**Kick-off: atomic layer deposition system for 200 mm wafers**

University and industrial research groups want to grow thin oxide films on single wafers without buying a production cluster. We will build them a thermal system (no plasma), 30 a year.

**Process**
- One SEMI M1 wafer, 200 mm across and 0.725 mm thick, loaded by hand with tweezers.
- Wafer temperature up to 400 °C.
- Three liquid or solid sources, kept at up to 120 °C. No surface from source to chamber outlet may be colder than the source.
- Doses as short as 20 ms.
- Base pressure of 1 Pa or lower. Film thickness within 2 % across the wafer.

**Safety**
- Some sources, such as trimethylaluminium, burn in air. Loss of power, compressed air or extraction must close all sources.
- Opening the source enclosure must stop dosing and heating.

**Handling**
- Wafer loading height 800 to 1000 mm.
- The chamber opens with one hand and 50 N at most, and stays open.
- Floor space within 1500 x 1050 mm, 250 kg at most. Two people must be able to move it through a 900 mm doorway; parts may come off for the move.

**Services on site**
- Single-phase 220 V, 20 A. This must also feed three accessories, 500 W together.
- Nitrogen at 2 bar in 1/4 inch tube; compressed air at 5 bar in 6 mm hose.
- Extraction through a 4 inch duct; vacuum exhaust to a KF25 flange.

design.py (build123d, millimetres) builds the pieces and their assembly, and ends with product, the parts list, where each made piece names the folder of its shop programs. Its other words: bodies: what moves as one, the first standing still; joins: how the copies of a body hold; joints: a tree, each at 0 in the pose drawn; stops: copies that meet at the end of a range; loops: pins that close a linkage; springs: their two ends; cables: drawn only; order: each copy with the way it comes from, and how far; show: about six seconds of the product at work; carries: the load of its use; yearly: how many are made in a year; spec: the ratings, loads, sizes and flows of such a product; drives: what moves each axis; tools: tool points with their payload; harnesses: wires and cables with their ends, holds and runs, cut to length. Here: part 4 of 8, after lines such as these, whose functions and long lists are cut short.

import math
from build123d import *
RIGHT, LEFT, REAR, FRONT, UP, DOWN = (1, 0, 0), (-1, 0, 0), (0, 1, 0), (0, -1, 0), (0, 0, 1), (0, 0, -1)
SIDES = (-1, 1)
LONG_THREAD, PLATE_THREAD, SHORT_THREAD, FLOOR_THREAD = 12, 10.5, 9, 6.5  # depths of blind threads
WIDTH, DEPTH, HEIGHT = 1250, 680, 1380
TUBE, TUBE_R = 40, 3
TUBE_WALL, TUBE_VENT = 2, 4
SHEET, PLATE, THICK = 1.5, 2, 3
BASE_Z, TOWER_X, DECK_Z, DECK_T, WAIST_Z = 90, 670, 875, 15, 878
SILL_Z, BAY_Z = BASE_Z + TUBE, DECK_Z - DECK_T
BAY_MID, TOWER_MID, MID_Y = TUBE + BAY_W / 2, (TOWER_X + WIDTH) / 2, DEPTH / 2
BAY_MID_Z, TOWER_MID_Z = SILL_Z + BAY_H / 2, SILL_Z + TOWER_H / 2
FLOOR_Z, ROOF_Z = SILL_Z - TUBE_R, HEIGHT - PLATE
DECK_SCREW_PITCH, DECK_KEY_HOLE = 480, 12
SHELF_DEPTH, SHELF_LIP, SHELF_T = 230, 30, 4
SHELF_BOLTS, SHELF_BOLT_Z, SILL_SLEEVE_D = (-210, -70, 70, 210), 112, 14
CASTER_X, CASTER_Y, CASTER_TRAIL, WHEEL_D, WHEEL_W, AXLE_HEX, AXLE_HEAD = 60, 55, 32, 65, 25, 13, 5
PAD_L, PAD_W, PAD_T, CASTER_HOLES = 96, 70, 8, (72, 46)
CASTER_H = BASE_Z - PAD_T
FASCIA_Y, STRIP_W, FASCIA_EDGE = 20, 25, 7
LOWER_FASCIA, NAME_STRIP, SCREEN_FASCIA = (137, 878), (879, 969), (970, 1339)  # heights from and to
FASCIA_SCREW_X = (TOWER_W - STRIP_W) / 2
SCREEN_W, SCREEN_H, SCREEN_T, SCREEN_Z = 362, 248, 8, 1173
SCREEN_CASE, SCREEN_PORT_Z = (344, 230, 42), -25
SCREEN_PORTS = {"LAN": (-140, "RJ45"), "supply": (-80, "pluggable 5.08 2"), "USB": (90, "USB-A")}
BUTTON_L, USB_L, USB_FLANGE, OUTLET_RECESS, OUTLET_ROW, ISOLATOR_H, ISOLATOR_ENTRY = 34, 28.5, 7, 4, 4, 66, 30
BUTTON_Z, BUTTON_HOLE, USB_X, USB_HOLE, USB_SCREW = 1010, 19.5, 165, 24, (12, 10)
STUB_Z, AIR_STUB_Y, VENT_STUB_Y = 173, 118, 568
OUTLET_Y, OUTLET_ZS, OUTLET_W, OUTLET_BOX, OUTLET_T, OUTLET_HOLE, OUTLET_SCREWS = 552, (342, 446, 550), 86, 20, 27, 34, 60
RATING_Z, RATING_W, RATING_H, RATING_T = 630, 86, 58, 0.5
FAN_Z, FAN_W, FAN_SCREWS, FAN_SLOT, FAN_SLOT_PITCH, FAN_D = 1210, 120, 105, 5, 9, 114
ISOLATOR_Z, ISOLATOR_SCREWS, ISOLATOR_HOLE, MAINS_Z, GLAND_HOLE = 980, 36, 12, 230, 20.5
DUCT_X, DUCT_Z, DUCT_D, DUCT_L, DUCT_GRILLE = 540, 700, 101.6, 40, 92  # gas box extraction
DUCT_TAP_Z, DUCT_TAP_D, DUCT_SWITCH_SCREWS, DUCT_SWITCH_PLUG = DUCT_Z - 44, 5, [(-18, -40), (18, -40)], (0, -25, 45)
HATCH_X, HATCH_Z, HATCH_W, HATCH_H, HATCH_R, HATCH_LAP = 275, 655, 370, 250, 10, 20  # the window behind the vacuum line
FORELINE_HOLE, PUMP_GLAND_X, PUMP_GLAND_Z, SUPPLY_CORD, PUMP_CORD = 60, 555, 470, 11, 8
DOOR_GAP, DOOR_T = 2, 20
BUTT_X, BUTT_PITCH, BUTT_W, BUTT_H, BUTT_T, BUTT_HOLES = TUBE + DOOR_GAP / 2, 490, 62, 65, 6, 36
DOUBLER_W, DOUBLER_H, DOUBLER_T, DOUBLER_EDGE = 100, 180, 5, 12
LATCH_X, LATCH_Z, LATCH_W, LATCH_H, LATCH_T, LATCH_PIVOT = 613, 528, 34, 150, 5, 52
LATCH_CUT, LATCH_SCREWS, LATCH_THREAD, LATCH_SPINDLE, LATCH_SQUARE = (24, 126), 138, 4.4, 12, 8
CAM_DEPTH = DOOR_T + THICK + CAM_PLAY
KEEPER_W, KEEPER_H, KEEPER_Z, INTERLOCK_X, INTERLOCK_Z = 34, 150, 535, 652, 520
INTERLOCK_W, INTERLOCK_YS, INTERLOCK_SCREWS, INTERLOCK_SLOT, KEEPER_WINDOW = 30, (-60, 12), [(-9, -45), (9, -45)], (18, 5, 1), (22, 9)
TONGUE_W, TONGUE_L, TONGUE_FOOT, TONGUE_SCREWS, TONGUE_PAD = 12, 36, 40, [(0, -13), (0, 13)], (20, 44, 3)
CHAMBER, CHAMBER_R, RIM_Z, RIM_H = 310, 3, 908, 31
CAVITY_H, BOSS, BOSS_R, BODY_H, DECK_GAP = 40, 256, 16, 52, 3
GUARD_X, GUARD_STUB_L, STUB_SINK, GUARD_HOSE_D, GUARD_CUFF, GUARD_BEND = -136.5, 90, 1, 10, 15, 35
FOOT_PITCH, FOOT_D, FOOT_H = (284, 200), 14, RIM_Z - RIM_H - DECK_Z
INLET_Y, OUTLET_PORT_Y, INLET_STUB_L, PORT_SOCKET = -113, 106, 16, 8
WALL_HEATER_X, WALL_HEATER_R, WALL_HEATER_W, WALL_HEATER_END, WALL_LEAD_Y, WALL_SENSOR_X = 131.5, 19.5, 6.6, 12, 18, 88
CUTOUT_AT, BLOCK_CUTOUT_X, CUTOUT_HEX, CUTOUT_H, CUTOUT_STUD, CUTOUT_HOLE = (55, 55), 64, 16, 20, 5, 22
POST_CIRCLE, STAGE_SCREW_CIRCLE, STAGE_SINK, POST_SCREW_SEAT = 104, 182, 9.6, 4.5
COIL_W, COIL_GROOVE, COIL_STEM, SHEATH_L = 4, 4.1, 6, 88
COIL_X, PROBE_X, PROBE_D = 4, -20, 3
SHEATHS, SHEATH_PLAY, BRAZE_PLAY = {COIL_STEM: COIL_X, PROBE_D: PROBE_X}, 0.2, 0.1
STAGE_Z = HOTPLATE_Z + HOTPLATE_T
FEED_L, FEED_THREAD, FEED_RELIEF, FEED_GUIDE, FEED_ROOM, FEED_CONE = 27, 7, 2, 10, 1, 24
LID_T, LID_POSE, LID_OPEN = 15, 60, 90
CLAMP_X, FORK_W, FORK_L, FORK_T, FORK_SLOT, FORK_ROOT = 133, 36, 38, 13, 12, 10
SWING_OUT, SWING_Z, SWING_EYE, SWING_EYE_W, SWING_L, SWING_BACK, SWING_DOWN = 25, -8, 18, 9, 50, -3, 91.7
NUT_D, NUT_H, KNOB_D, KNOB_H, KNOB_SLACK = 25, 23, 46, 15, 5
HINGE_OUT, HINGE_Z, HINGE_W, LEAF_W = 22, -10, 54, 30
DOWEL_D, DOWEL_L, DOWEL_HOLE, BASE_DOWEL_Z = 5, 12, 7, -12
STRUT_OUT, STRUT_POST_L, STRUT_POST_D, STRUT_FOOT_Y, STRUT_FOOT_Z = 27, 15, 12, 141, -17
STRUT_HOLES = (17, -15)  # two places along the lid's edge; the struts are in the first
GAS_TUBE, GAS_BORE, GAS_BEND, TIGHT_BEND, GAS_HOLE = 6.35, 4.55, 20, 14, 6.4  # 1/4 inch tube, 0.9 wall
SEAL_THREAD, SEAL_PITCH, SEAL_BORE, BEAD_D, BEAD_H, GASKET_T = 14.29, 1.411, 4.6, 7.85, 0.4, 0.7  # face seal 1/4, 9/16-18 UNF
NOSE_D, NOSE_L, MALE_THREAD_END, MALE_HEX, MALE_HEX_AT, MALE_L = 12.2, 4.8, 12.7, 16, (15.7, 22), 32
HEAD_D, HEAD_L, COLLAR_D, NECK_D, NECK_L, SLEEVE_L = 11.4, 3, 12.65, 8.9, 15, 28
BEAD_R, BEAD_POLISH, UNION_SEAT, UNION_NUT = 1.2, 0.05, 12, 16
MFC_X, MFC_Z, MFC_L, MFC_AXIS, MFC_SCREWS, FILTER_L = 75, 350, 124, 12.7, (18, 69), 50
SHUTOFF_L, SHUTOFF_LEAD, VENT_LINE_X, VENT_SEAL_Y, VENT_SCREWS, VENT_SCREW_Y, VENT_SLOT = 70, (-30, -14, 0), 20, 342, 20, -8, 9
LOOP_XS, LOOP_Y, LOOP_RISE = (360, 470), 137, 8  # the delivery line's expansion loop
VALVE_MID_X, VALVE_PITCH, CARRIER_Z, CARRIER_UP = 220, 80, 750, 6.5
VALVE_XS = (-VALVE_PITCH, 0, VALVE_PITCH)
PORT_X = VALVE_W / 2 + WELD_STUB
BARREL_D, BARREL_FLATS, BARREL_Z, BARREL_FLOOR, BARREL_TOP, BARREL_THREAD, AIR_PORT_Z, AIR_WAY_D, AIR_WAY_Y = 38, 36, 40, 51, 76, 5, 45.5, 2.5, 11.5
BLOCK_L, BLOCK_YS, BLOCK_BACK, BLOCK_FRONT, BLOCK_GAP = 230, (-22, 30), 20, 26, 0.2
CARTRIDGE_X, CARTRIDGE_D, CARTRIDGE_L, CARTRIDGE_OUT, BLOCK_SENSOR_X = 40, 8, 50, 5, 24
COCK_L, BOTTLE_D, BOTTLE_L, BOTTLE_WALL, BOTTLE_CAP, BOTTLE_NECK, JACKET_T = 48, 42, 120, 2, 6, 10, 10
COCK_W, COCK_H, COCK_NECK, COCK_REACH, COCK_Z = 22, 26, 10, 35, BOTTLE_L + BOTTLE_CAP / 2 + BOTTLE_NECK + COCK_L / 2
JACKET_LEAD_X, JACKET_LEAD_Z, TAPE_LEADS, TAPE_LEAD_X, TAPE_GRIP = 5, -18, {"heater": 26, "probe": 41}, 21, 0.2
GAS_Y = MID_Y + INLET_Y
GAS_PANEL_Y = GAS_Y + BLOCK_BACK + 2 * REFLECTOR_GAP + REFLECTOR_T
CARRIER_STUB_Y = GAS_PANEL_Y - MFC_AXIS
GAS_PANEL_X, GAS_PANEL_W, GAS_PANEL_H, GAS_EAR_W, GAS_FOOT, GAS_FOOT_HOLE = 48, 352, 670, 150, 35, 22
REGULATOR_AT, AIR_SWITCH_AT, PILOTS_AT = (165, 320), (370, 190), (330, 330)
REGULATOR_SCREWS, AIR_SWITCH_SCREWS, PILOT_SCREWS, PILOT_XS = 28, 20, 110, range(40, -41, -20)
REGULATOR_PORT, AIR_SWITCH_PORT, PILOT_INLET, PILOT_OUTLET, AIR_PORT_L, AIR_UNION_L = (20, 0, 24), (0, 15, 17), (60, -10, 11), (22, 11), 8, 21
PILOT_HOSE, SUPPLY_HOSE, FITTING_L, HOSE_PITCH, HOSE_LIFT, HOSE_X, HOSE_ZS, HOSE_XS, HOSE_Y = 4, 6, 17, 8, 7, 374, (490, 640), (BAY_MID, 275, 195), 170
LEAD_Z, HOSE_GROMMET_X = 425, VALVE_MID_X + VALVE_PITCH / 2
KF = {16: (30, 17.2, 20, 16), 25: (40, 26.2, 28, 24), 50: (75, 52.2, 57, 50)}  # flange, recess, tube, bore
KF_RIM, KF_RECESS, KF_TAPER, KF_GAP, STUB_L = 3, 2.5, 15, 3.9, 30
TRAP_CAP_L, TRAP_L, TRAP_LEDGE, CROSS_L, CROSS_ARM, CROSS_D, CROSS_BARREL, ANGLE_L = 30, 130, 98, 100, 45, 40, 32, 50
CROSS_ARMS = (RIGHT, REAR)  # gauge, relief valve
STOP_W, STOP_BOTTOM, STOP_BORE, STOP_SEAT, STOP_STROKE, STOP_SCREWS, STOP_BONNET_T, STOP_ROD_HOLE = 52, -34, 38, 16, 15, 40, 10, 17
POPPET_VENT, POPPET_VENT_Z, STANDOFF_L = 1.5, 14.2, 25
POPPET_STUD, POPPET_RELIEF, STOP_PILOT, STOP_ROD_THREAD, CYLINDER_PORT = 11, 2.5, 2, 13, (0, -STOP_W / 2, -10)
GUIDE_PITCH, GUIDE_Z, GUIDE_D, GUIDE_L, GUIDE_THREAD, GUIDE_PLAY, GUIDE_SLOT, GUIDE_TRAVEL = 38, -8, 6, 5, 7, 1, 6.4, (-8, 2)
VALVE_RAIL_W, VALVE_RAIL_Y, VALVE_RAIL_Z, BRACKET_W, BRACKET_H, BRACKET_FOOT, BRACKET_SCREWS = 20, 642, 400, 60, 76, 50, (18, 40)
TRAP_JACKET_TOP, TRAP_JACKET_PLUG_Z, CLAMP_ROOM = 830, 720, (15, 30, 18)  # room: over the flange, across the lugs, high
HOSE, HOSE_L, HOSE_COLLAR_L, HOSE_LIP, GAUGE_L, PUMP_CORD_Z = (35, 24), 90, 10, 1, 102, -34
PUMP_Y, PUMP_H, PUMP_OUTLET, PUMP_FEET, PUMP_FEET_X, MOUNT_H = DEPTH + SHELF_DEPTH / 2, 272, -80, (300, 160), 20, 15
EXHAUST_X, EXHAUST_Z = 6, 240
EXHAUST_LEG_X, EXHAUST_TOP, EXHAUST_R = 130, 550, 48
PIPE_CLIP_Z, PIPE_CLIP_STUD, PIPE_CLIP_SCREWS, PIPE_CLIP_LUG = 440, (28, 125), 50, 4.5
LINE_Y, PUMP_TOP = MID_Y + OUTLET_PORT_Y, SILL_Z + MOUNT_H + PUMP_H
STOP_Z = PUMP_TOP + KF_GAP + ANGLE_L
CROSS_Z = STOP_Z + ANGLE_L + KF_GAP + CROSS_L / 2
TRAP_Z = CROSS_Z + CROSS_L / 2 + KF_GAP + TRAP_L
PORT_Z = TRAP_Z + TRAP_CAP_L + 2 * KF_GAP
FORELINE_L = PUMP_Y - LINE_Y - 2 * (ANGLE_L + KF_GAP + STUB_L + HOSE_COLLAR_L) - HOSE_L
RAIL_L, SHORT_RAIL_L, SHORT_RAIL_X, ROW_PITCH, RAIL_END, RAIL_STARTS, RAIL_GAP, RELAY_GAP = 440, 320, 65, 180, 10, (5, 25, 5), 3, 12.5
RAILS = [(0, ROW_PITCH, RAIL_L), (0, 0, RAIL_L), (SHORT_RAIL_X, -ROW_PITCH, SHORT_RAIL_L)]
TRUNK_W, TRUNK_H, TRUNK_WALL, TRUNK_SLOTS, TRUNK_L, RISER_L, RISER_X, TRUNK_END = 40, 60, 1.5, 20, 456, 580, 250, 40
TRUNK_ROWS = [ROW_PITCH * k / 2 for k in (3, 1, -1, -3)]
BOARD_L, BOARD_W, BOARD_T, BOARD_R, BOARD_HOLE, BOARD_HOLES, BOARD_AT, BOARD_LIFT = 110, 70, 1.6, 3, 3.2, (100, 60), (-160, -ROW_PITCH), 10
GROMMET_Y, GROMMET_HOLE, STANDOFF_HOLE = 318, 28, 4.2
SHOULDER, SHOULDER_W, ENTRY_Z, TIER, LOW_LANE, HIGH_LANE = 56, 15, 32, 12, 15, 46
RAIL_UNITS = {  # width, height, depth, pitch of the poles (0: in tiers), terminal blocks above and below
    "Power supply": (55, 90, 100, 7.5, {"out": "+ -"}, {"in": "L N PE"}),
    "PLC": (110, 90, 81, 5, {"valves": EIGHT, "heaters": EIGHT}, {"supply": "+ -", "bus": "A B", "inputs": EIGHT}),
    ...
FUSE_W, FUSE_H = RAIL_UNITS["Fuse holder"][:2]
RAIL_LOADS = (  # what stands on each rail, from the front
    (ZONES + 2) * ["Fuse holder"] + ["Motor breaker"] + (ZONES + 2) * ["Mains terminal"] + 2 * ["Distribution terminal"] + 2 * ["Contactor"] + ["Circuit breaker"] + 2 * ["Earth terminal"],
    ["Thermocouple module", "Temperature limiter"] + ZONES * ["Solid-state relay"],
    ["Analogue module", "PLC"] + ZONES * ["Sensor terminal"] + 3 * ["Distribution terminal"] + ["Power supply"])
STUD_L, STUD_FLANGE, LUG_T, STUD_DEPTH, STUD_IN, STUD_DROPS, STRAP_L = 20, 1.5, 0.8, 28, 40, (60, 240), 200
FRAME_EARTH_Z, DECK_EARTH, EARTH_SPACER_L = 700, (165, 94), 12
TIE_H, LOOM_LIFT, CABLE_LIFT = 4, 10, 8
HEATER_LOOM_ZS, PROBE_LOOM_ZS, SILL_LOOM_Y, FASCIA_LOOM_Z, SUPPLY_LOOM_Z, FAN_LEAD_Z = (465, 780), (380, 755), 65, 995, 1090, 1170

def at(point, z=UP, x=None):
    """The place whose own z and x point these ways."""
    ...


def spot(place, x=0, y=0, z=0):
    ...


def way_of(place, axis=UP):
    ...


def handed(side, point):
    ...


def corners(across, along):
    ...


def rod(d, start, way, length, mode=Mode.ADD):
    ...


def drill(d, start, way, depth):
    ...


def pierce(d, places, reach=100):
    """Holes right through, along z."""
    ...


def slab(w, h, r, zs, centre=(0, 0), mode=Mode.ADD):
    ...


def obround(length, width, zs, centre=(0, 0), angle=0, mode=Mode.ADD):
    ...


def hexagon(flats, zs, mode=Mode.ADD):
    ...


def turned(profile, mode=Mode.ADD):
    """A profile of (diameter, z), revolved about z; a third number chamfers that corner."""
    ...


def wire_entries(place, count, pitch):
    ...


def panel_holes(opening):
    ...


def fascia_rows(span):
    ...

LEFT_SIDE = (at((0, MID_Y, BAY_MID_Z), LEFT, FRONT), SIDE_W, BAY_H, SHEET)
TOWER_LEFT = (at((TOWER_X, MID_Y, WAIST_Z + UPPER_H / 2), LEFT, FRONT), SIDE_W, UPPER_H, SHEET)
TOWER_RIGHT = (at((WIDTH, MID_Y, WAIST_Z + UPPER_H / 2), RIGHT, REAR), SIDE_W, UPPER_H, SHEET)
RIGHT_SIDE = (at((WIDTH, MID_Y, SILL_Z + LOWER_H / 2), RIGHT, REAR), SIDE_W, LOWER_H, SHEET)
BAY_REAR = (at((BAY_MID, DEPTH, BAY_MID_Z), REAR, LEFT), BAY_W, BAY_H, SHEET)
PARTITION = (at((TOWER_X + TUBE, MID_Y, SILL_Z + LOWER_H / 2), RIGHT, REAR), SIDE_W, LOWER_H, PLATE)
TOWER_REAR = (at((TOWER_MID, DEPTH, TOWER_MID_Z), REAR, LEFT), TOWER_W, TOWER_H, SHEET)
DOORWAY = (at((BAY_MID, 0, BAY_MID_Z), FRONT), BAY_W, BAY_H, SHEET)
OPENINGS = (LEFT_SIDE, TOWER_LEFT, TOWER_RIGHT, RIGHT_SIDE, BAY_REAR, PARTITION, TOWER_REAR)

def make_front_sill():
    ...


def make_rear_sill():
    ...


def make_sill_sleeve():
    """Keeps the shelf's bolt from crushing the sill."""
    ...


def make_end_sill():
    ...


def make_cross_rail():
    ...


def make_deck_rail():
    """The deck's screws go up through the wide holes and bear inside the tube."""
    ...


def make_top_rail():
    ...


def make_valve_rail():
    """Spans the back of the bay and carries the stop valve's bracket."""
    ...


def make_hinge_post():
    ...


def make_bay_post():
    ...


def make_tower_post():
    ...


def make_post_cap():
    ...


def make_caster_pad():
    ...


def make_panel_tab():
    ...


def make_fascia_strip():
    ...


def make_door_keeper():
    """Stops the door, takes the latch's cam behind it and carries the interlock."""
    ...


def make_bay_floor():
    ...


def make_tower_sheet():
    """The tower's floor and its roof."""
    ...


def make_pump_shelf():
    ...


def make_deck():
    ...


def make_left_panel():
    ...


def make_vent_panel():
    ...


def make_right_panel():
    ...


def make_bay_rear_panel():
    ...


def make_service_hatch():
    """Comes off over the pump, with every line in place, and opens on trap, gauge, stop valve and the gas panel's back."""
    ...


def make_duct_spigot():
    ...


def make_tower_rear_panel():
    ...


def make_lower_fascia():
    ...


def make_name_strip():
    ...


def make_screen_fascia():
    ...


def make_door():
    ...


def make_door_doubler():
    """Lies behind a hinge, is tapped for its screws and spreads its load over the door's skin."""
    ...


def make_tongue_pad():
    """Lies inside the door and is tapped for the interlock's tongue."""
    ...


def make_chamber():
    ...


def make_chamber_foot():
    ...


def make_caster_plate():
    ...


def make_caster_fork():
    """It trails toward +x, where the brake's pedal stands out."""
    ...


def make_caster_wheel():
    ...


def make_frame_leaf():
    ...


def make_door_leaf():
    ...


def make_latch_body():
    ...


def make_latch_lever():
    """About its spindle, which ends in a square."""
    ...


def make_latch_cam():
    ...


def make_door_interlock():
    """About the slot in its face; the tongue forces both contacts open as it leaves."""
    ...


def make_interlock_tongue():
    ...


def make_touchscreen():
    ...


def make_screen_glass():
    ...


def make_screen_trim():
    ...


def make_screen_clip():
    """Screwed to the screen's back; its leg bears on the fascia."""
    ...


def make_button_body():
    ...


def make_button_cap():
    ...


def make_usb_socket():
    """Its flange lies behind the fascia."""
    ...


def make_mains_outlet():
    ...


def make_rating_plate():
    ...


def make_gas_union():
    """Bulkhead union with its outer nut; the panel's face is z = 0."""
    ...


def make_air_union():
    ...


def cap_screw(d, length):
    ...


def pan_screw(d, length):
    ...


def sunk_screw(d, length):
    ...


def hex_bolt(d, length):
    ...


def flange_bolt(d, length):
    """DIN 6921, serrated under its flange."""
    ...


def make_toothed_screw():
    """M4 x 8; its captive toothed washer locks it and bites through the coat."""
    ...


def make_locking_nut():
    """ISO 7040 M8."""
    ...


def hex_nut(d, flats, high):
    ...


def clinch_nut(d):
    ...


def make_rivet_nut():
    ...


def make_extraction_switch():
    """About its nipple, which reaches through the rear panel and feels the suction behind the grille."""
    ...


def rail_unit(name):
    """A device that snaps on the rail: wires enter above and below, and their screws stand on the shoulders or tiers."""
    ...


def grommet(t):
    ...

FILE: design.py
def make_isolator():
    """Behind the panel, whose face is z = 0."""
    with BuildPart() as part:
        slab(54, ISOLATOR_H, 3, (-62, -SHEET))
        for row in ISOLATOR_POLES.values():
            wire_entries(*row)
        drill(8.1, (0, 0, 0), DOWN, 25)
        for x, y in corners(ISOLATOR_SCREWS, ISOLATOR_SCREWS):
            drill(4, (x, y, -SHEET), DOWN, PLATE_THREAD)
    return part.part


def make_isolator_handle():
    with BuildPart() as part:
        rod(8, (0, 0, 1), DOWN, 26)
        rod(40, (0, 0, 1), UP, 8)
        obround(52, 12, (9, 28), angle=90)
    return part.part


def cable_gland(cord):
    with BuildPart() as part:
        rod(20, (0, 0, 0), DOWN, 9)
        hexagon(24, (0, 5))
        turned([(0, 5), (24, 5), (24, 21), (18, 27), (0, 27)])
        pierce(cord, [(0, 0)])
        drill(14, (0, 0, 12), DOWN, 21)
    return part.part


# Places: frame and skin
NEAR, FAR = TUBE / 2, DEPTH - TUBE / 2
TOWER_POSTS = [(x, y) for x in (TOWER_X + NEAR, WIDTH - NEAR) for y in (NEAR, FAR)]
CROSS_RAILS = [(TOWER_X + NEAR, SILL_Z), (NEAR, BAY_Z), (TOWER_X - NEAR, BAY_Z), (TOWER_X + NEAR, WAIST_Z), (WIDTH - NEAR, WAIST_Z), (TOWER_X + NEAR, HEIGHT), (WIDTH - NEAR, HEIGHT)]
CASTERS = [at((x, y, 0), UP, way) for x, way in ((CASTER_X, LEFT), (WIDTH - CASTER_X, RIGHT)) for y in (CASTER_Y, DEPTH - CASTER_Y)]
FASCIA = at((TOWER_MID, FASCIA_Y, 0), FRONT)
SCREEN, BUTTON, USB = FASCIA * Pos(0, SCREEN_Z), FASCIA * Pos(0, BUTTON_Z), FASCIA * Pos(USB_X, BUTTON_Z)
SCREEN_CLIPS = [at((x, y, -SCREEN_CASE[2]), UP, (x, 0, 0)) for x, y in corners(SCREEN_CASE[0] - 20, SCREEN_CASE[1] - 70)]
BUTTS = [at((BUTT_X, 0, BAY_MID_Z + side * BUTT_PITCH / 2), FRONT) for side in SIDES]
BUTT_SCREWS = [butt * Pos(side * BUTT_HOLES / 2, end * BUTT_HOLES / 2) for side in SIDES for butt in BUTTS for end in SIDES]
LATCH, INTERLOCK = at((LATCH_X, 0, LATCH_Z), FRONT), at((INTERLOCK_X, DOOR_T + THICK, INTERLOCK_Z), FRONT)
TONGUE = at((INTERLOCK_X, SHEET + DOUBLER_T, INTERLOCK_Z), REAR)
SPINDLE = LATCH * Pos(0, LATCH_PIVOT)
OUTLETS = [at((0, OUTLET_Y, z), LEFT, FRONT) for z in OUTLET_ZS]
UNIONS = [at((0, y, STUB_Z), LEFT) for y in (CARRIER_STUB_Y, VENT_STUB_Y, AIR_STUB_Y)]
HATCH, HATCH_SCREWS = at((HATCH_X, DEPTH, HATCH_Z), REAR, LEFT), corners(HATCH_W + HATCH_LAP, HATCH_H + HATCH_LAP)
DUCT_SWITCH = at((DUCT_X, DEPTH - SHEET, DUCT_TAP_Z), FRONT)
OVER = Rot(X=180)

# Places: chamber and lid
RIM = Pos(BAY_MID, MID_Y, RIM_Z)
HINGE = RIM * Pos(0, CHAMBER / 2 + HINGE_OUT, HINGE_Z)
LEAF = HINGE * Rot(X=-LID_POSE)
LID = LEAF * HINGE.inverse() * RIM
SWINGS = [RIM * Pos(side * CLAMP_X, -CHAMBER / 2 - SWING_OUT, SWING_Z) for side in SIDES]
KNOB_Z = LID_T - SWING_Z + KNOB_SLACK
STRUT_POSTS = [base * at((side * CHAMBER / 2, y, z), (side, 0, 0)) for base, y, z in ((RIM, STRUT_FOOT_Y, STRUT_FOOT_Z), (LID, STRUT_HOLES[0], LID_T / 2)) for side in SIDES]
BALLS = [(post * Pos(0, 0, STRUT_OUT)).position for post in STRUT_POSTS]
STRUT_ENDS = [at(BALLS[k], (BALLS[k - 2] - BALLS[k]).normalized(), (RIGHT, LEFT)[k % 2]) for k in range(4)]
STAGE_POSTS = [Rot(Z=angle) * Pos(POST_CIRCLE / 2, 0) for angle in (30, 150, 270)]
STAGE_SCREWS = [Rot(Z=angle) * Pos(STAGE_SCREW_CIRCLE / 2, 0) for angle in range(0, 360, 60)]
UNDER = RIM * Pos(0, 0, -BODY_H)
HEATER_FEED, PROBE_FEED = (UNDER * Pos(x, 0, -FEED_L) for x in SHEATHS.values())
SHEATH_ENDS = {sheath: RIM * at((x, 0, STAGE_Z - SHEATH_L), DOWN) for sheath, x in SHEATHS.items()}
WALL_HEATERS = [RIM * Pos(0, 0, -RIM_H) * Rot(Z=turn) for turn in (0, 180)]

# Places: vacuum line
LINE = Pos(BAY_MID, LINE_Y, 0)
CROSS, STOP, PUMP = LINE * Pos(0, 0, CROSS_Z), LINE * Pos(0, 0, STOP_Z), Pos(BAY_MID, PUMP_Y, PUMP_TOP)
CYLINDER = STOP * Pos(0, 0, STOP_BOTTOM - STOP_BONNET_T - STANDOFF_L)  # on its standoffs it stays under 70 C
ELBOW = Pos(BAY_MID, PUMP_Y, STOP_Z)
BRACKET = LINE * at((STOP_W / 2 + GUIDE_PLAY, 0, VALVE_RAIL_Z), LEFT, FRONT)
BRACKET_NUTS = [BRACKET * at((LINE_Y - VALVE_RAIL_Y, 0, -along), RIGHT) for along in BRACKET_SCREWS]
TRAP_JACKET_PLUG = at((0, -KF[50][2] / 2, TRAP_JACKET_PLUG_Z), REAR)
PUMP_MOUNTS = [Pos(BAY_MID + PUMP_FEET_X + x, PUMP_Y + y, SILL_Z) for x, y in corners(*PUMP_FEET)]
KF_JOINTS = {  # the middle of each joint; the clamp's halves close along its y
    25: [LINE * Pos(0, 0, PORT_Z - KF_GAP / 2), CROSS * Pos(0, 0, (CROSS_L + KF_GAP) / 2), STOP * Pos(0, 0, ANGLE_L + KF_GAP / 2),
         STOP * at((0, ANGLE_L + KF_GAP / 2, 0), REAR, UP), ELBOW * at((0, -ANGLE_L - KF_GAP / 2, 0), REAR, UP),
         PUMP * Pos(0, 0, KF_GAP / 2), PUMP * Pos(PUMP_OUTLET, 0, KF_GAP / 2)],
    16: [STOP * at((-ANGLE_L - KF_GAP / 2, 0, 0), LEFT, UP), *[CROSS * at(Vector(way) * (CROSS_ARM + KF_GAP / 2), way, UP) for way in CROSS_ARMS]],
    50: [LINE * Pos(0, 0, TRAP_Z + KF_GAP / 2)]}
KF_HALVES = {size: [joint * Rot(Z=turn) for joint in joints for turn in (0, 180)] for size, joints in KF_JOINTS.items()}
KF25_STUBS = [STOP * at((0, 0, ANGLE_L), DOWN), STOP * at((0, ANGLE_L, 0), FRONT), STOP * at((0, ANGLE_L + KF_GAP, 0), REAR), ELBOW * at((0, -ANGLE_L - KF_GAP, 0), FRONT),
              PUMP * Pos(PUMP_OUTLET, 0, KF_GAP), at((EXHAUST_X, PUMP_Y, EXHAUST_Z), RIGHT)]
BELLOWS = KF25_STUBS[2] * Pos(0, 0, STUB_L + FORELINE_L + HOSE_COLLAR_L)
PIPE_CLIP = Pos(EXHAUST_LEG_X, PUMP_Y, PIPE_CLIP_Z)
EXHAUST_WAY = [(x, PUMP_Y, z) for x, z in ((BAY_MID + PUMP_OUTLET, PUMP_TOP + KF_GAP + STUB_L), (BAY_MID + PUMP_OUTLET, EXHAUST_TOP), (EXHAUST_LEG_X, EXHAUST_TOP),
                                           (EXHAUST_LEG_X, EXHAUST_Z), (EXHAUST_X + STUB_L, EXHAUST_Z))]

# Places: gas and air
MANIFOLD = at((VALVE_MID_X, GAS_Y, CARRIER_Z - CARRIER_UP), FRONT)

VENT_X, VENT_Z = MFC_X - CARRIER_UP, MFC_Z + MFC_L / 2 + GASKET_T + SLEEVE_L + SHUTOFF_L + PORT_X
VALVES = [MANIFOLD * Pos(x, 0) for x in VALVE_XS] + [at((VENT_X, CARRIER_STUB_Y, VENT_Z), FRONT, LEFT)]
VENT_BODY = VALVES[3] * Rot(Z=90)
MFC = Pos(MFC_X, CARRIER_STUB_Y, MFC_Z)
SHUTOFF, GUARD_STUB = Pos(*spot(VENT_BODY, PORT_X + SHUTOFF_L / 2, CARRIER_UP)), RIM * Pos(GUARD_X, 0, -STUB_SINK - GUARD_STUB_L)
INLET_STUB, GUARD_ADAPTER = RIM * Pos(0, INLET_Y, -CAVITY_H - STUB_SINK - INLET_STUB_L), KF_JOINTS[16][0] * Pos(0, 0, KF_GAP / 2)
MALES = [*[Pos(*spot(valve, y=-PORT_X - MALE_L)) for valve in VALVES[:3]], at((VENT_LINE_X, VENT_SEAL_Y, VENT_Z), FRONT), *[stub * Pos(0, 0, -MALE_L) for stub in (INLET_STUB, GUARD_STUB)]]
GASKETS = [male * OVER for male in MALES[:5]] + [MFC * at((0, 0, side * MFC_L / 2), (0, 0, side)) for side in SIDES] + [MALES[5] * OVER]
GLANDS = [gasket * Pos(0, 0, GASKET_T) for gasket in GASKETS]  # three bottles, vent, inlet, flow controller in and out, guard line
TAILS = [spot(gland, z=SLEEVE_L) for gland in GLANDS]
COCKS = [at((x, y, z - COCK_L / 2), FRONT) for x, y, z in TAILS[:3]]
BOTTLES = [Pos(*spot(cock, y=-COCK_Z)) for cock in COCKS]
SUPPLY_WAY = [(UNION_SEAT, CARRIER_STUB_Y, STUB_Z), (MFC_X, CARRIER_STUB_Y, STUB_Z), (MFC_X, CARRIER_STUB_Y, TAILS[5][2] - FILTER_L)]
CARRIER_WAY = [spot(VENT_BODY, -PORT_X, CARRIER_UP), (MFC_X, CARRIER_STUB_Y, CARRIER_Z - 5 * GAS_BEND), (MFC_X, GAS_Y, CARRIER_Z - 3 * GAS_BEND), (MFC_X, GAS_Y, CARRIER_Z),
               spot(VALVES[0], -PORT_X, CARRIER_UP)]
DELIVERY_WAY = [spot(VALVES[2], PORT_X, CARRIER_UP), (LOOP_XS[0], GAS_Y, CARRIER_Z), *[(x, LOOP_Y, CARRIER_Z) for x in LOOP_XS],
                *[(x, GAS_Y, CARRIER_Z + LOOP_RISE) for x in (LOOP_XS[1], BAY_MID)], TAILS[4]]
VENT_ELBOW_WAY = [spot(VENT_BODY, y=-PORT_X), (VENT_LINE_X, CARRIER_STUB_Y, VENT_Z), spot(MALES[3], z=MALE_L)]
VENT_RISER_Y = TAILS[3][1] + FILTER_L + 2 * GAS_BEND
VENT_WAY = [(UNION_SEAT, VENT_STUB_Y, STUB_Z), (MFC_X, VENT_STUB_Y, STUB_Z), (MFC_X, VENT_RISER_Y, STUB_Z), (VENT_LINE_X, VENT_RISER_Y, VENT_Z), spot(GLANDS[3], z=SLEEVE_L + FILTER_L)]
GUARD_VALVE = Pos(*TAILS[7]) * Pos(0, 0, -SHUTOFF_L / 2)
GUARD_WAY = [spot(GUARD_VALVE, z=-SHUTOFF_L / 2), *[(BAY_MID + GUARD_X, y, STOP_Z) for y in (MID_Y, LINE_Y)], spot(GUARD_ADAPTER, z=STUB_L)]
GAS_PANEL = at((0, GAS_PANEL_Y, 0), FRONT)
REGULATOR, AIR_SWITCH, PILOTS = (GAS_PANEL * Pos(*place) for place in (REGULATOR_AT, AIR_SWITCH_AT, PILOTS_AT))
GAS_UNIT_SCREWS = [(x + side * across / 2, z + side * up / 2) for (x, z), across, up in
                   (((MFC_X, MFC_Z), *MFC_SCREWS), (REGULATOR_AT, REGULATOR_SCREWS, 0), (AIR_SWITCH_AT, AIR_SWITCH_SCREWS, 0), (PILOTS_AT, PILOT_SCREWS, 0),
                    ((VENT_X + VENT_SCREW_Y, VENT_Z), 0, VENT_SCREWS)) for side in SIDES]
AIR_PORTS = [*[valve * at((0, BARREL_FLATS / 2, AIR_PORT_Z), REAR) for valve in VALVES], CYLINDER * at(CYLINDER_PORT, FRONT),
             *[PILOTS * at((x, *PILOT_OUTLET), REAR) for x in PILOT_XS], AIR_SWITCH * at(AIR_SWITCH_PORT, REAR), PILOTS * at(PILOT_INLET, RIGHT)]
SUPPLY_PORTS = [*[REGULATOR * at(handed(side, REGULATOR_PORT), (side, 0, 0)) for side in SIDES], PILOTS * at(handed(-1, PILOT_INLET), LEFT)]
CARTRIDGES = [MANIFOLD * at((side * CARTRIDGE_X, BLOCK_YS[1], -BLOCK_BACK / 2), REAR) for side in SIDES]
SENSORS = [UNDER * at((WALL_SENSOR_X, 0, 0), DOWN), MANIFOLD * at((BLOCK_SENSOR_X, BLOCK_YS[1], -BLOCK_BACK / 2), REAR)]
# The clamped lid pulls on its hinge with up to 2.3 kN; a dowel each keeps base and leaf from slipping on their screws
HINGE_DOWELS = [place * at((0, (CHAMBER - DOWEL_L) / 2, z), REAR) for place, z in ((RIM, HINGE_Z + BASE_DOWEL_Z), (LID, LID_T / 2))]
CUTOUTS = [UNDER * at((*CUTOUT_AT, 0), DOWN), MANIFOLD * at((BLOCK_CUTOUT_X, BLOCK_YS[1], -BLOCK_BACK / 2), REAR)]

# Places: electrics
BACKPLATE = PARTITION[0]
RAIL_SCREWS = [Pos(x + side * (length / 2 - RAIL_END), y) for x, y, length in RAILS for side in SIDES]
TRUNKS, RISERS = [Pos(0, y) for y in TRUNK_ROWS], [Pos(side * RISER_X, 0) * Rot(Z=side * 90) for side in SIDES]
TRUNK_SCREWS = [place * Pos(side * (length / 2 - TRUNK_END), 0) for places, length in ((TRUNKS, TRUNK_L), (RISERS, RISER_L)) for place in places for side in SIDES]
BOARD_POSTS = [Pos(*BOARD_AT) * Pos(x, y) for x, y in corners(*BOARD_HOLES)]
FAN, ISOLATOR = (at((TOWER_MID, DEPTH, z), REAR, LEFT) for z in (FAN_Z, ISOLATOR_Z))
CABLE_GLANDS = [at((TOWER_MID, DEPTH, MAINS_Z), REAR), at((PUMP_GLAND_X, DEPTH, PUMP_GLAND_Z), REAR)]
SCREEN_SOCKETS = {name: at((x, -SCREEN_CASE[1] / 2, SCREEN_PORT_Z), FRONT) for name, (x, _) in SCREEN_PORTS.items()}
BUTTON_POLES = (at((0, 0, -BUTTON_L), DOWN), 2, 6)  # place, count, pitch
OUTLET_POLES = {name: (at((0, side * OUTLET_ROW, OUTLET_RECESS), DOWN), 3, 6) for name, side in (("in", -1), ("out", 1))}
JACKET_SOCKET, JACKET_POLES = at((JACKET_LEAD_X, 0, JACKET_LEAD_Z), DOWN, REAR), (at((-JACKET_LEAD_X, 0, JACKET_LEAD_Z), DOWN, REAR), 2, 5)
ISOLATOR_POLES = {name: (at((0, side * ISOLATOR_H / 2, -ISOLATOR_ENTRY), (0, side, 0)), 3, 14) for name, side in (("in", -1), ("out", 1))}

# Places: earthing. The door and each panel that carries a mains part have a strap to the post at their left
STRAPPED = {"Left panel-1": (LEFT_SIDE, "Bay post-1"), "Bay rear panel-1": (BAY_REAR, "Tower post-2"), "Tower rear panel-1": (TOWER_REAR, "Tower post-4"),
            "Door-1": (DOORWAY, "Hinge post-1")}
EARTH_STUDS = [*[(place * at((-w / 2, h / 2 - STUD_DROPS[0], -STUD_DEPTH), RIGHT, FRONT), post) for (place, w, h, _), post in STRAPPED.values()],
               *[(place * at((STUD_IN - w / 2, h / 2 - STUD_DROPS[1], -t), DOWN, REAR), copy) for copy, ((place, w, h, t), _) in STRAPPED.items()],
               (at((TOWER_X + TUBE, DEPTH - STUD_DEPTH, FRAME_EARTH_Z), RIGHT, DOWN), "Tower post-2")]
CHAMBER_STUD, CHAMBER_LUG_Z = UNDER * at((-WALL_SENSOR_X, 0, 0), DOWN, LEFT), STUD_FLANGE + EARTH_SPACER_L
EARTH_SCREWS = [Pos(BAY_MID, MID_Y, BAY_Z) * at((*DECK_EARTH, 0), DOWN, FRONT), MANIFOLD * at((-BLOCK_SENSOR_X, BLOCK_YS[1], -BLOCK_BACK / 2), REAR)]

# Places: looms. A point that names a copy is tied to a mount on it
PLATE_X, RAIL_X, RAIL_Z, WAIST_MID = TOWER_X + TUBE, TOWER_X - NEAR, BAY_Z - TUBE, WAIST_Z - NEAR
TIE_FACES = {"Cross rail-3": at((0, 0, RAIL_Z), DOWN), "Gas panel-1": at((0, GAS_PANEL_Y + THICK, 0), REAR), "Bay floor-1": Pos(0, 0, FLOOR_Z),
             "Mounting plate-1": at((PLATE_X - PLATE, 0, 0), LEFT), "Left panel-1": at((SHEET, 0, 0), RIGHT), "Tower rear panel-1": at((0, DEPTH - SHEET, 0), FRONT),
             "Screen fascia-1": at((0, FASCIA_Y + SHEET, 0), REAR), **dict.fromkeys(("Tower post-2", "Cross rail-4"), at((PLATE_X, 0, 0), RIGHT))}
UNDER_RAIL, BEHIND_PANEL, OVER_FLOOR, INSIDE_REAR = RAIL_Z - LOOM_LIFT - 1, GAS_PANEL_Y + THICK + LOOM_LIFT, FLOOR_Z + LOOM_LIFT, DEPTH - SHEET - LOOM_LIFT
BEHIND_PLATE, BESIDE_POSTS, INSIDE_LEFT, BEHIND_FASCIA = PLATE_X - PLATE - CABLE_LIFT - 1, PLATE_X + CABLE_LIFT, SHEET + LOOM_LIFT, FASCIA_Y + SHEET + CABLE_LIFT
NEAR_PANEL, NEAR_FLOOR = GAS_PANEL_Y + THICK + CABLE_LIFT, FLOOR_Z + CABLE_LIFT
FRONT_RISER, REAR_RISER = (MID_Y + side * RISER_X for side in SIDES)
OVER_RISERS, _, LOW_GROMMET = spot(BACKPLATE, 0, -GROMMET_Y, HIGH_LANE)
HEATER_Z, PROBE_Z, PROBE_LOOM_X, TAPE_LOOM_X, SENSOR_LOOM_X, SENSOR_LOOM_Y = HEATER_LOOM_ZS[1], PROBE_LOOM_ZS[1], BAY_MID + PROBE_X, 420, 470, FRONT_RISER + 20
OUTLET_LOOM_X, OUTLET_LOOM_Y, PUMP_LOOM_X, PUMP_LOOM_Y, DUCT_LOOM_Y, FLOOR_TIES = 70, 600, 630, REAR_RISER + 5, 540, (540, 340, 140)
JACKET_LOOM_X, GUARD_LOOM_X, GUARD_LOOM_Y = 240, 110, 315
LOOMS = {
    "Heater leads": [
        [(RAIL_X, REAR_RISER, UNDER_RAIL), *[(RAIL_X, y, UNDER_RAIL, "Cross rail-3") for y in (540, 390)], (RAIL_X, MID_Y, UNDER_RAIL), (BAY_MID + WALL_HEATER_X, BEHIND_PANEL, HEATER_Z),
         *[(x, BEHIND_PANEL, HEATER_Z, "Gas panel-1") for x in (385, 300)], (VALVE_MID_X, BEHIND_PANEL, HEATER_Z)],
        [(JACKET_LOOM_X, BEHIND_PANEL, HEATER_Z), *[(JACKET_LOOM_X, BEHIND_PANEL, z, "Gas panel-1") for z in (680, 500)], (JACKET_LOOM_X, BEHIND_PANEL, HEATER_LOOM_ZS[0])],
        [(PROBE_LOOM_X, BEHIND_PANEL, HEATER_LOOM_ZS[0]), (VALVE_MID_X, BEHIND_PANEL, HEATER_LOOM_ZS[0]), (180, NEAR_PANEL, HEATER_LOOM_ZS[0], "Gas panel-1"),
         (170, NEAR_PANEL, HEATER_LOOM_ZS[0]), (VALVE_MID_X - VALVE_PITCH + JACKET_LEAD_X, BEHIND_PANEL, HEATER_LOOM_ZS[0])]],
    "Thermocouples": [
        [(RAIL_X, FRONT_RISER, UNDER_RAIL), *[(RAIL_X, y, UNDER_RAIL, "Cross rail-3") for y in (140, 220)], (RAIL_X, BEHIND_PANEL, UNDER_RAIL), (BAY_MID + WALL_SENSOR_X, BEHIND_PANEL, PROBE_Z),
         (385, BEHIND_PANEL, PROBE_Z, "Gas panel-1"), (PROBE_LOOM_X, BEHIND_PANEL, PROBE_Z), *[(PROBE_LOOM_X, BEHIND_PANEL, z, "Gas panel-1") for z in (680, 500)],
         (PROBE_LOOM_X, BEHIND_PANEL, PROBE_LOOM_ZS[0]), (HOSE_GROMMET_X, BEHIND_PANEL, PROBE_LOOM_ZS[0], "Gas panel-1"), (GAS_PANEL_X, BEHIND_PANEL, PROBE_LOOM_ZS[0])]],
    "Sensor cables": [
        [(RAIL_X, FRONT_RISER, LOW_GROMMET), (590, SILL_LOOM_Y, OVER_FLOOR), *[(x, SILL_LOOM_Y, OVER_FLOOR, "Bay floor-1") for x in FLOOR_TIES], (MFC_X, SILL_LOOM_Y, OVER_FLOOR)],
        [(SENSOR_LOOM_X, SILL_LOOM_Y, OVER_FLOOR), (SENSOR_LOOM_X, 180, OVER_FLOOR, "Bay floor-1"), (SENSOR_LOOM_X, GUARD_LOOM_Y, OVER_FLOOR),
         *[(x, GUARD_LOOM_Y, NEAR_FLOOR, "Bay floor-1") for x in (400, 180)], (GUARD_LOOM_X, GUARD_LOOM_Y, NEAR_FLOOR), (GUARD_LOOM_X, NEAR_PANEL, 200),
         *[(GUARD_LOOM_X, NEAR_PANEL, z, "Gas panel-1") for z in (240, 460, 680)], (GUARD_LOOM_X, NEAR_PANEL, spot(GUARD_VALVE)[2])],
        [(RAIL_X, FRONT_RISER, LOW_GROMMET), (BEHIND_PLATE, SENSOR_LOOM_Y, 230), *[(BEHIND_PLATE, SENSOR_LOOM_Y, z, "Mounting plate-1") for z in (280, 460)],
         (BEHIND_PLATE, SENSOR_LOOM_Y, CROSS_Z), *[(BEHIND_PLATE, y, CROSS_Z, "Mounting plate-1") for y in (200, 380, 490)], (BEHIND_PLATE, DUCT_LOOM_Y, CROSS_Z)]],
    "Outlet cable": [
        [(RAIL_X, REAR_RISER - 5, LOW_GROMMET), (590, DEPTH - SILL_LOOM_Y, OVER_FLOOR), *[(x, DEPTH - SILL_LOOM_Y, OVER_FLOOR, "Bay floor-1") for x in FLOOR_TIES],
         (90, DEPTH - SILL_LOOM_Y, OVER_FLOOR), (INSIDE_LEFT, OUTLET_LOOM_Y, 205), (INSIDE_LEFT, OUTLET_LOOM_Y, 240, "Left panel-1"), (INSIDE_LEFT, OUTLET_LOOM_Y, 290),
         *[(OUTLET_LOOM_X, y, OUTLET_ZS[0] - OUTLET_ROW) for y in (620, OUTLET_Y)]]],
    "Pump cable": [
        [(PUMP_LOOM_X, PUMP_LOOM_Y, LOW_GROMMET), (PUMP_LOOM_X, PUMP_LOOM_Y, 240), (BEHIND_PLATE, PUMP_LOOM_Y, 310), (BEHIND_PLATE, PUMP_LOOM_Y, 380, "Mounting plate-1"),
         (BEHIND_PLATE, PUMP_LOOM_Y, 425), (PUMP_GLAND_X, DEPTH - 45, PUMP_GLAND_Z)]],
    "Supply cord": [
        [(TOWER_MID, 610, MAINS_Z), (TOWER_MID, 610, 320), (TOWER_MID, INSIDE_REAR, 410), *[(TOWER_MID, INSIDE_REAR, z, "Tower rear panel-1") for z in (460, 630, 800)],
         (TOWER_MID, INSIDE_REAR, 840), (TOWER_MID, DEPTH - ISOLATOR_ENTRY, 900)]],
    "Feed cable": [
        [(OVER_RISERS, REAR_RISER - 10, 960), (OVER_RISERS, INSIDE_REAR, SUPPLY_LOOM_Z), (840, INSIDE_REAR, SUPPLY_LOOM_Z, "Tower rear panel-1"), (870, INSIDE_REAR, SUPPLY_LOOM_Z),
         (TOWER_MID, DEPTH - ISOLATOR_ENTRY, SUPPLY_LOOM_Z)]],
    "Tower wires": [
        [(OVER_RISERS, FRONT_RISER - 8, WAIST_MID), (OVER_RISERS, BEHIND_FASCIA, FASCIA_LOOM_Z), *[(x, BEHIND_FASCIA, FASCIA_LOOM_Z, "Screen fascia-1") for x in (790, 900)],
         (925, BEHIND_FASCIA, FASCIA_LOOM_Z)],
        [(OVER_RISERS, FRONT_RISER - 8, WAIST_MID), (BESIDE_POSTS, 120, WAIST_MID), *[(BESIDE_POSTS, y, WAIST_MID, "Cross rail-4") for y in (150, 370, 590)], (BESIDE_POSTS, DEPTH - STUD_DEPTH, WAIST_MID),
         *[(BESIDE_POSTS, DEPTH - STUD_DEPTH, z, "Tower post-2") for z in (960, 1140)], (BESIDE_POSTS, DEPTH - STUD_DEPTH, FAN_LEAD_Z), (870, FAR, FAN_LEAD_Z)]],
    "Ethernet": [
        [(BESIDE_POSTS, 60, 950), (BESIDE_POSTS, 60, WAIST_MID, "Cross rail-4"), (BESIDE_POSTS, 60, 835), (OVER_RISERS, FRONT_RISER, 790), spot(BACKPLATE, -RISER_X, TRUNK_ROWS[3], HIGH_LANE)]],
}
TIES = [(point[:3], (Vector(after[:3]) - Vector(point[:3])).normalized(), point[3])
        for lines in LOOMS.values() for line in lines for point, after in zip(line, line[1:]) if len(point) > 3]
TIE_MOUNTS = [at(Vector(point).project_to_plane(Plane(TIE_FACES[host])), way_of(TIE_FACES[host]), tuple(along)) for point, along, host in TIES]
HOSE_CLIPS = [*[GAS_PANEL * Pos(HOSE_X, z) for z in HOSE_ZS], *[at((x, HOSE_Y, BAY_Z), DOWN, FRONT) for x in HOSE_XS]]


def rail_places(name):
    """The rail's number and the place on the plate of each device of that name."""
    places = []
    for row, ((x, y, length), load) in enumerate(zip(RAILS, RAIL_LOADS), 1):
        x += RAIL_STARTS[row - 1] - length / 2
        for unit, following in zip(load, load[1:] + [None]):
            width = RAIL_UNITS[unit][0]
            places += [(row, Pos(x + width / 2, y))] * (unit == name)
            x += width + (RAIL_GAP if following != unit else RELAY_GAP * (unit == "Solid-state relay"))
    return places


def first_on_rail(name):
    return BACKPLATE * rail_places(name)[0][1]


def on_rails(name):
    return each(rail_unit(name), [BACKPLATE * place for _, place in rail_places(name)])


def each(piece, places):
    return [place * piece for place in places]


BUSBAR = rail_places("Fuse holder")[0][1] * Pos(0, FUSE_H / 2, ENTRY_Z)

if __name__ == "__main__":
    assembly = Compound(children=[
        at((WIDTH / 2, NEAR, BASE_Z + NEAR), RIGHT, DOWN) * make_front_sill(),  # Front sill-1
        at((WIDTH / 2, FAR, BASE_Z + NEAR), LEFT, DOWN) * make_rear_sill(),  # Rear sill-1
        *each(make_sill_sleeve(), [at((BAY_MID + x, DEPTH, SHELF_BOLT_Z), FRONT) for x in SHELF_BOLTS]),  # Sill sleeve
        *each(make_end_sill(), [at((NEAR, MID_Y, BASE_Z + NEAR), FRONT, DOWN), at((WIDTH - NEAR, MID_Y, BASE_Z + NEAR), REAR, DOWN)]),  # End sill
        *each(make_cross_rail(), [at((x, MID_Y, top - NEAR), REAR, DOWN) for x, top in CROSS_RAILS]),  # Cross rail
        at((NEAR, NEAR, (SILL_Z + BAY_Z) / 2), UP, REAR) * make_hinge_post(),  # Hinge post-1
        at((NEAR, FAR, (SILL_Z + BAY_Z) / 2), UP, FRONT) * make_bay_post(),  # Bay post-1
        *each(make_tower_post(), [at((x, y, (SILL_Z + ROOF_Z) / 2), UP, (0, MID_Y - y, 0)) for x, y in TOWER_POSTS]),  # Tower post
        *each(make_post_cap(), [Pos(x, y, ROOF_Z) for x, y in TOWER_POSTS]),  # Post cap
        *each(make_deck_rail(), [at((BAY_MID, y, BAY_Z - NEAR), RIGHT, DOWN) for y in (NEAR, FAR)]),  # Deck rail
        *each(make_top_rail(), [at((TOWER_MID, y, HEIGHT - NEAR), RIGHT, DOWN) for y in (NEAR, FAR)]),  # Top rail
        at((BAY_MID, VALVE_RAIL_Y + VALVE_RAIL_W / 2, VALVE_RAIL_Z), RIGHT, DOWN) * make_valve_rail(),  # Valve rail-1
        Pos(BAY_MID, MID_Y, FLOOR_Z) * make_bay_floor(),  # Bay floor-1
        *each(make_tower_sheet(), [Pos(TOWER_MID, MID_Y, z) for z in (FLOOR_Z, ROOF_Z)]),  # Tower sheet
        *each(make_panel_tab(), [opening[0] * Pos(x, y, -opening[3]) for opening in OPENINGS for x, y in panel_holes(opening)]),  # Panel tab
        *each(make_fascia_strip(), [FASCIA * Pos(side * FASCIA_SCREW_X, TOWER_MID_Z, -SHEET) for side in SIDES]),  # Fascia strip
        at((TOWER_X - KEEPER_W / 2, DOOR_T, KEEPER_Z), FRONT) * make_door_keeper(),  # Door keeper-1
        *each(make_caster_pad(), [caster * Pos(0, 0, CASTER_H) for caster in CASTERS]),  # Caster pad
        *each(make_caster_plate(), CASTERS),  # Caster plate
        *each(make_caster_fork(), CASTERS),  # Caster fork
        *each(make_caster_wheel(), [caster * at((CASTER_TRAIL, 0, WHEEL_D / 2), REAR) for caster in CASTERS]),  # Caster wheel
        *each(hex_bolt(6, 10), [caster * at((x, y, CASTER_H - THICK), DOWN) for caster in CASTERS for x, y in corners(*CASTER_HOLES)]),  # Caster bolt
        Pos(BAY_MID, PUMP_Y, SILL_Z) * make_pump_shelf(),  # Pump shelf-1
        *each(hex_bolt(8, 55), [at((BAY_MID + x, DEPTH + SHELF_T, SHELF_BOLT_Z), REAR) for x in SHELF_BOLTS]),  # Shelf bolt
        *each(make_locking_nut(), [at((BAY_MID + x, DEPTH - TUBE, SHELF_BOLT_Z), FRONT) for x in SHELF_BOLTS]),  # Shelf nut
        Pos(BAY_MID, MID_Y, BAY_Z) * make_deck(),  # Deck-1
        *each(cap_screw(6, 10), [at((BAY_MID + x, MID_Y + y, BAY_Z - TUBE_WALL), DOWN) for x, y in corners(DECK_SCREW_PITCH, DEPTH - TUBE)]),  # Deck screw

        LEFT_SIDE[0] * make_left_panel(),  # Left panel-1
        *each(make_vent_panel(), [TOWER_LEFT[0], TOWER_RIGHT[0]]),  # Vent panel
        RIGHT_SIDE[0] * make_right_panel(),  # Right panel-1
        BAY_REAR[0] * make_bay_rear_panel(),  # Bay rear panel-1
        at((DUCT_X, DEPTH, DUCT_Z), REAR) * make_duct_spigot(),  # Duct spigot-1
        DUCT_SWITCH * make_extraction_switch(),  # Extraction switch-1
        *each(pan_screw(4, 10), [DUCT_SWITCH * Pos(x, y, -SHEET) * OVER for x, y in DUCT_SWITCH_SCREWS]),  # Extraction switch screw
        HATCH * make_service_hatch(),  # Service hatch-1
        *each(clinch_nut(4), [HATCH * Pos(x, y, -SHEET) * OVER for x, y in HATCH_SCREWS]),  # Hatch nut
        *each(make_toothed_screw(), [HATCH * Pos(x, y, PLATE) for x, y in HATCH_SCREWS]),  # Hatch screw
        TOWER_REAR[0] * make_tower_rear_panel(),  # Tower rear panel-1
        *each(make_toothed_screw(), [opening[0] * Pos(x, y) for opening in OPENINGS for x, y in panel_holes(opening)]),  # Panel screw
        FASCIA * Pos(0, sum(LOWER_FASCIA) / 2) * make_lower_fascia(),  # Lower fascia-1
        FASCIA * Pos(0, sum(NAME_STRIP) / 2) * make_name_strip(),  # Name strip-1
        FASCIA * Pos(0, sum(SCREEN_FASCIA) / 2) * make_screen_fascia(),  # Screen fascia-1
        *each(make_toothed_screw(), [FASCIA * Pos(side * FASCIA_SCREW_X, z) for span in (LOWER_FASCIA, NAME_STRIP, SCREEN_FASCIA) for z in fascia_rows(span) for side in SIDES]),  # Fascia screw
        SCREEN * make_touchscreen(),  # Touchscreen-1
        SCREEN * make_screen_glass(),  # Screen glass-1
        SCREEN * make_screen_trim(),  # Screen trim-1
        *each(make_screen_clip(), [SCREEN * place for place in SCREEN_CLIPS]),  # Screen clip
        *each(pan_screw(4, 10), [SCREEN * place * Pos(0, 0, -2) * OVER for place in SCREEN_CLIPS]),  # Screen screw
        BUTTON * make_button_body(),  # Button body-1
        BUTTON * make_button_cap(),  # Button cap-1
        BUTTON * Pos(0, 0, -SHEET) * OVER * hex_nut(19, 22, 3),  # Button nut-1
        USB * make_usb_socket(),  # USB socket-1
        *each(pan_screw(3, 8), [USB * Pos(side * USB_SCREW[0], side * USB_SCREW[1]) for side in SIDES]),  # USB screw
        *each(grommet(SHEET), OUTLETS),  # Outlet grommet
        *each(make_mains_outlet(), OUTLETS),  # Mains outlet
        at((0, OUTLET_Y, RATING_Z), LEFT, FRONT) * make_rating_plate(),  # Rating plate-1
        *each(pan_screw(4, 10), [outlet * Pos(side * OUTLET_SCREWS / 2, 0, -SHEET) * OVER for outlet in OUTLETS for side in SIDES]),  # Outlet screw
        *each(make_gas_union(), UNIONS[:2]),  # Gas union
        UNIONS[2] * make_air_union(),  # Air union-1
        *each(hex_nut(12, 16, 4), [union * Pos(0, 0, -SHEET) * OVER for union in UNIONS]),  # Union lock nut

        DOORWAY[0] * make_door(),  # Door-1
        *each(make_door_doubler(), [butt * Pos(BUTT_HOLES / 2, 0, -SHEET) for butt in BUTTS]),  # Door doubler
        *each(make_frame_leaf(), BUTTS),  # Frame leaf
        *each(make_door_leaf(), BUTTS),  # Door leaf

        *each(sunk_screw(5, 14), [place * Pos(0, 0, BUTT_T) for place in BUTT_SCREWS]),  # Leaf screw
        *each(make_rivet_nut(), BUTT_SCREWS[:4] + BRACKET_NUTS),  # Rivet nut
        LATCH * make_latch_body(),  # Latch body-1
        SPINDLE * make_latch_lever(),  # Latch lever-1
        SPINDLE * Pos(0, 0, -CAM_DEPTH) * make_latch_cam(),  # Latch cam-1
        SPINDLE * Pos(0, 0, -CAM_DEPTH - THICK) * OVER * flange_bolt(5, 10),  # Cam screw-1
        *each(pan_screw(3, 5), [LATCH * Pos(0, side * LATCH_SCREWS / 2, -SHEET) * OVER for side in SIDES]),  # Latch screw
        INTERLOCK * make_door_interlock(),  # Door interlock-1
        *each(pan_screw(4, 10), [INTERLOCK * Pos(x, y, THICK) for x, y in INTERLOCK_SCREWS]),  # Interlock screw
        TONGUE * Pos(0, 0, -DOUBLER_T) * make_tongue_pad(),  # Tongue pad-1
        TONGUE * make_interlock_tongue(),  # Interlock tongue-1
        *each(pan_screw(4, 6), [TONGUE * Pos(x, y, PLATE) for x, y in TONGUE_SCREWS]),  # Tongue screw

        RIM * make_chamber(),  # Chamber-1
        *each(make_chamber_foot(), [Pos(BAY_MID + x, MID_Y + y, DECK_Z) for x, y in corners(*FOOT_PITCH)]),  # Chamber foot
        *each(cap_screw(6, 25), [at((BAY_MID + x, MID_Y + y, BAY_Z), DOWN) for x, y in corners(*FOOT_PITCH)]),  # Chamber screw
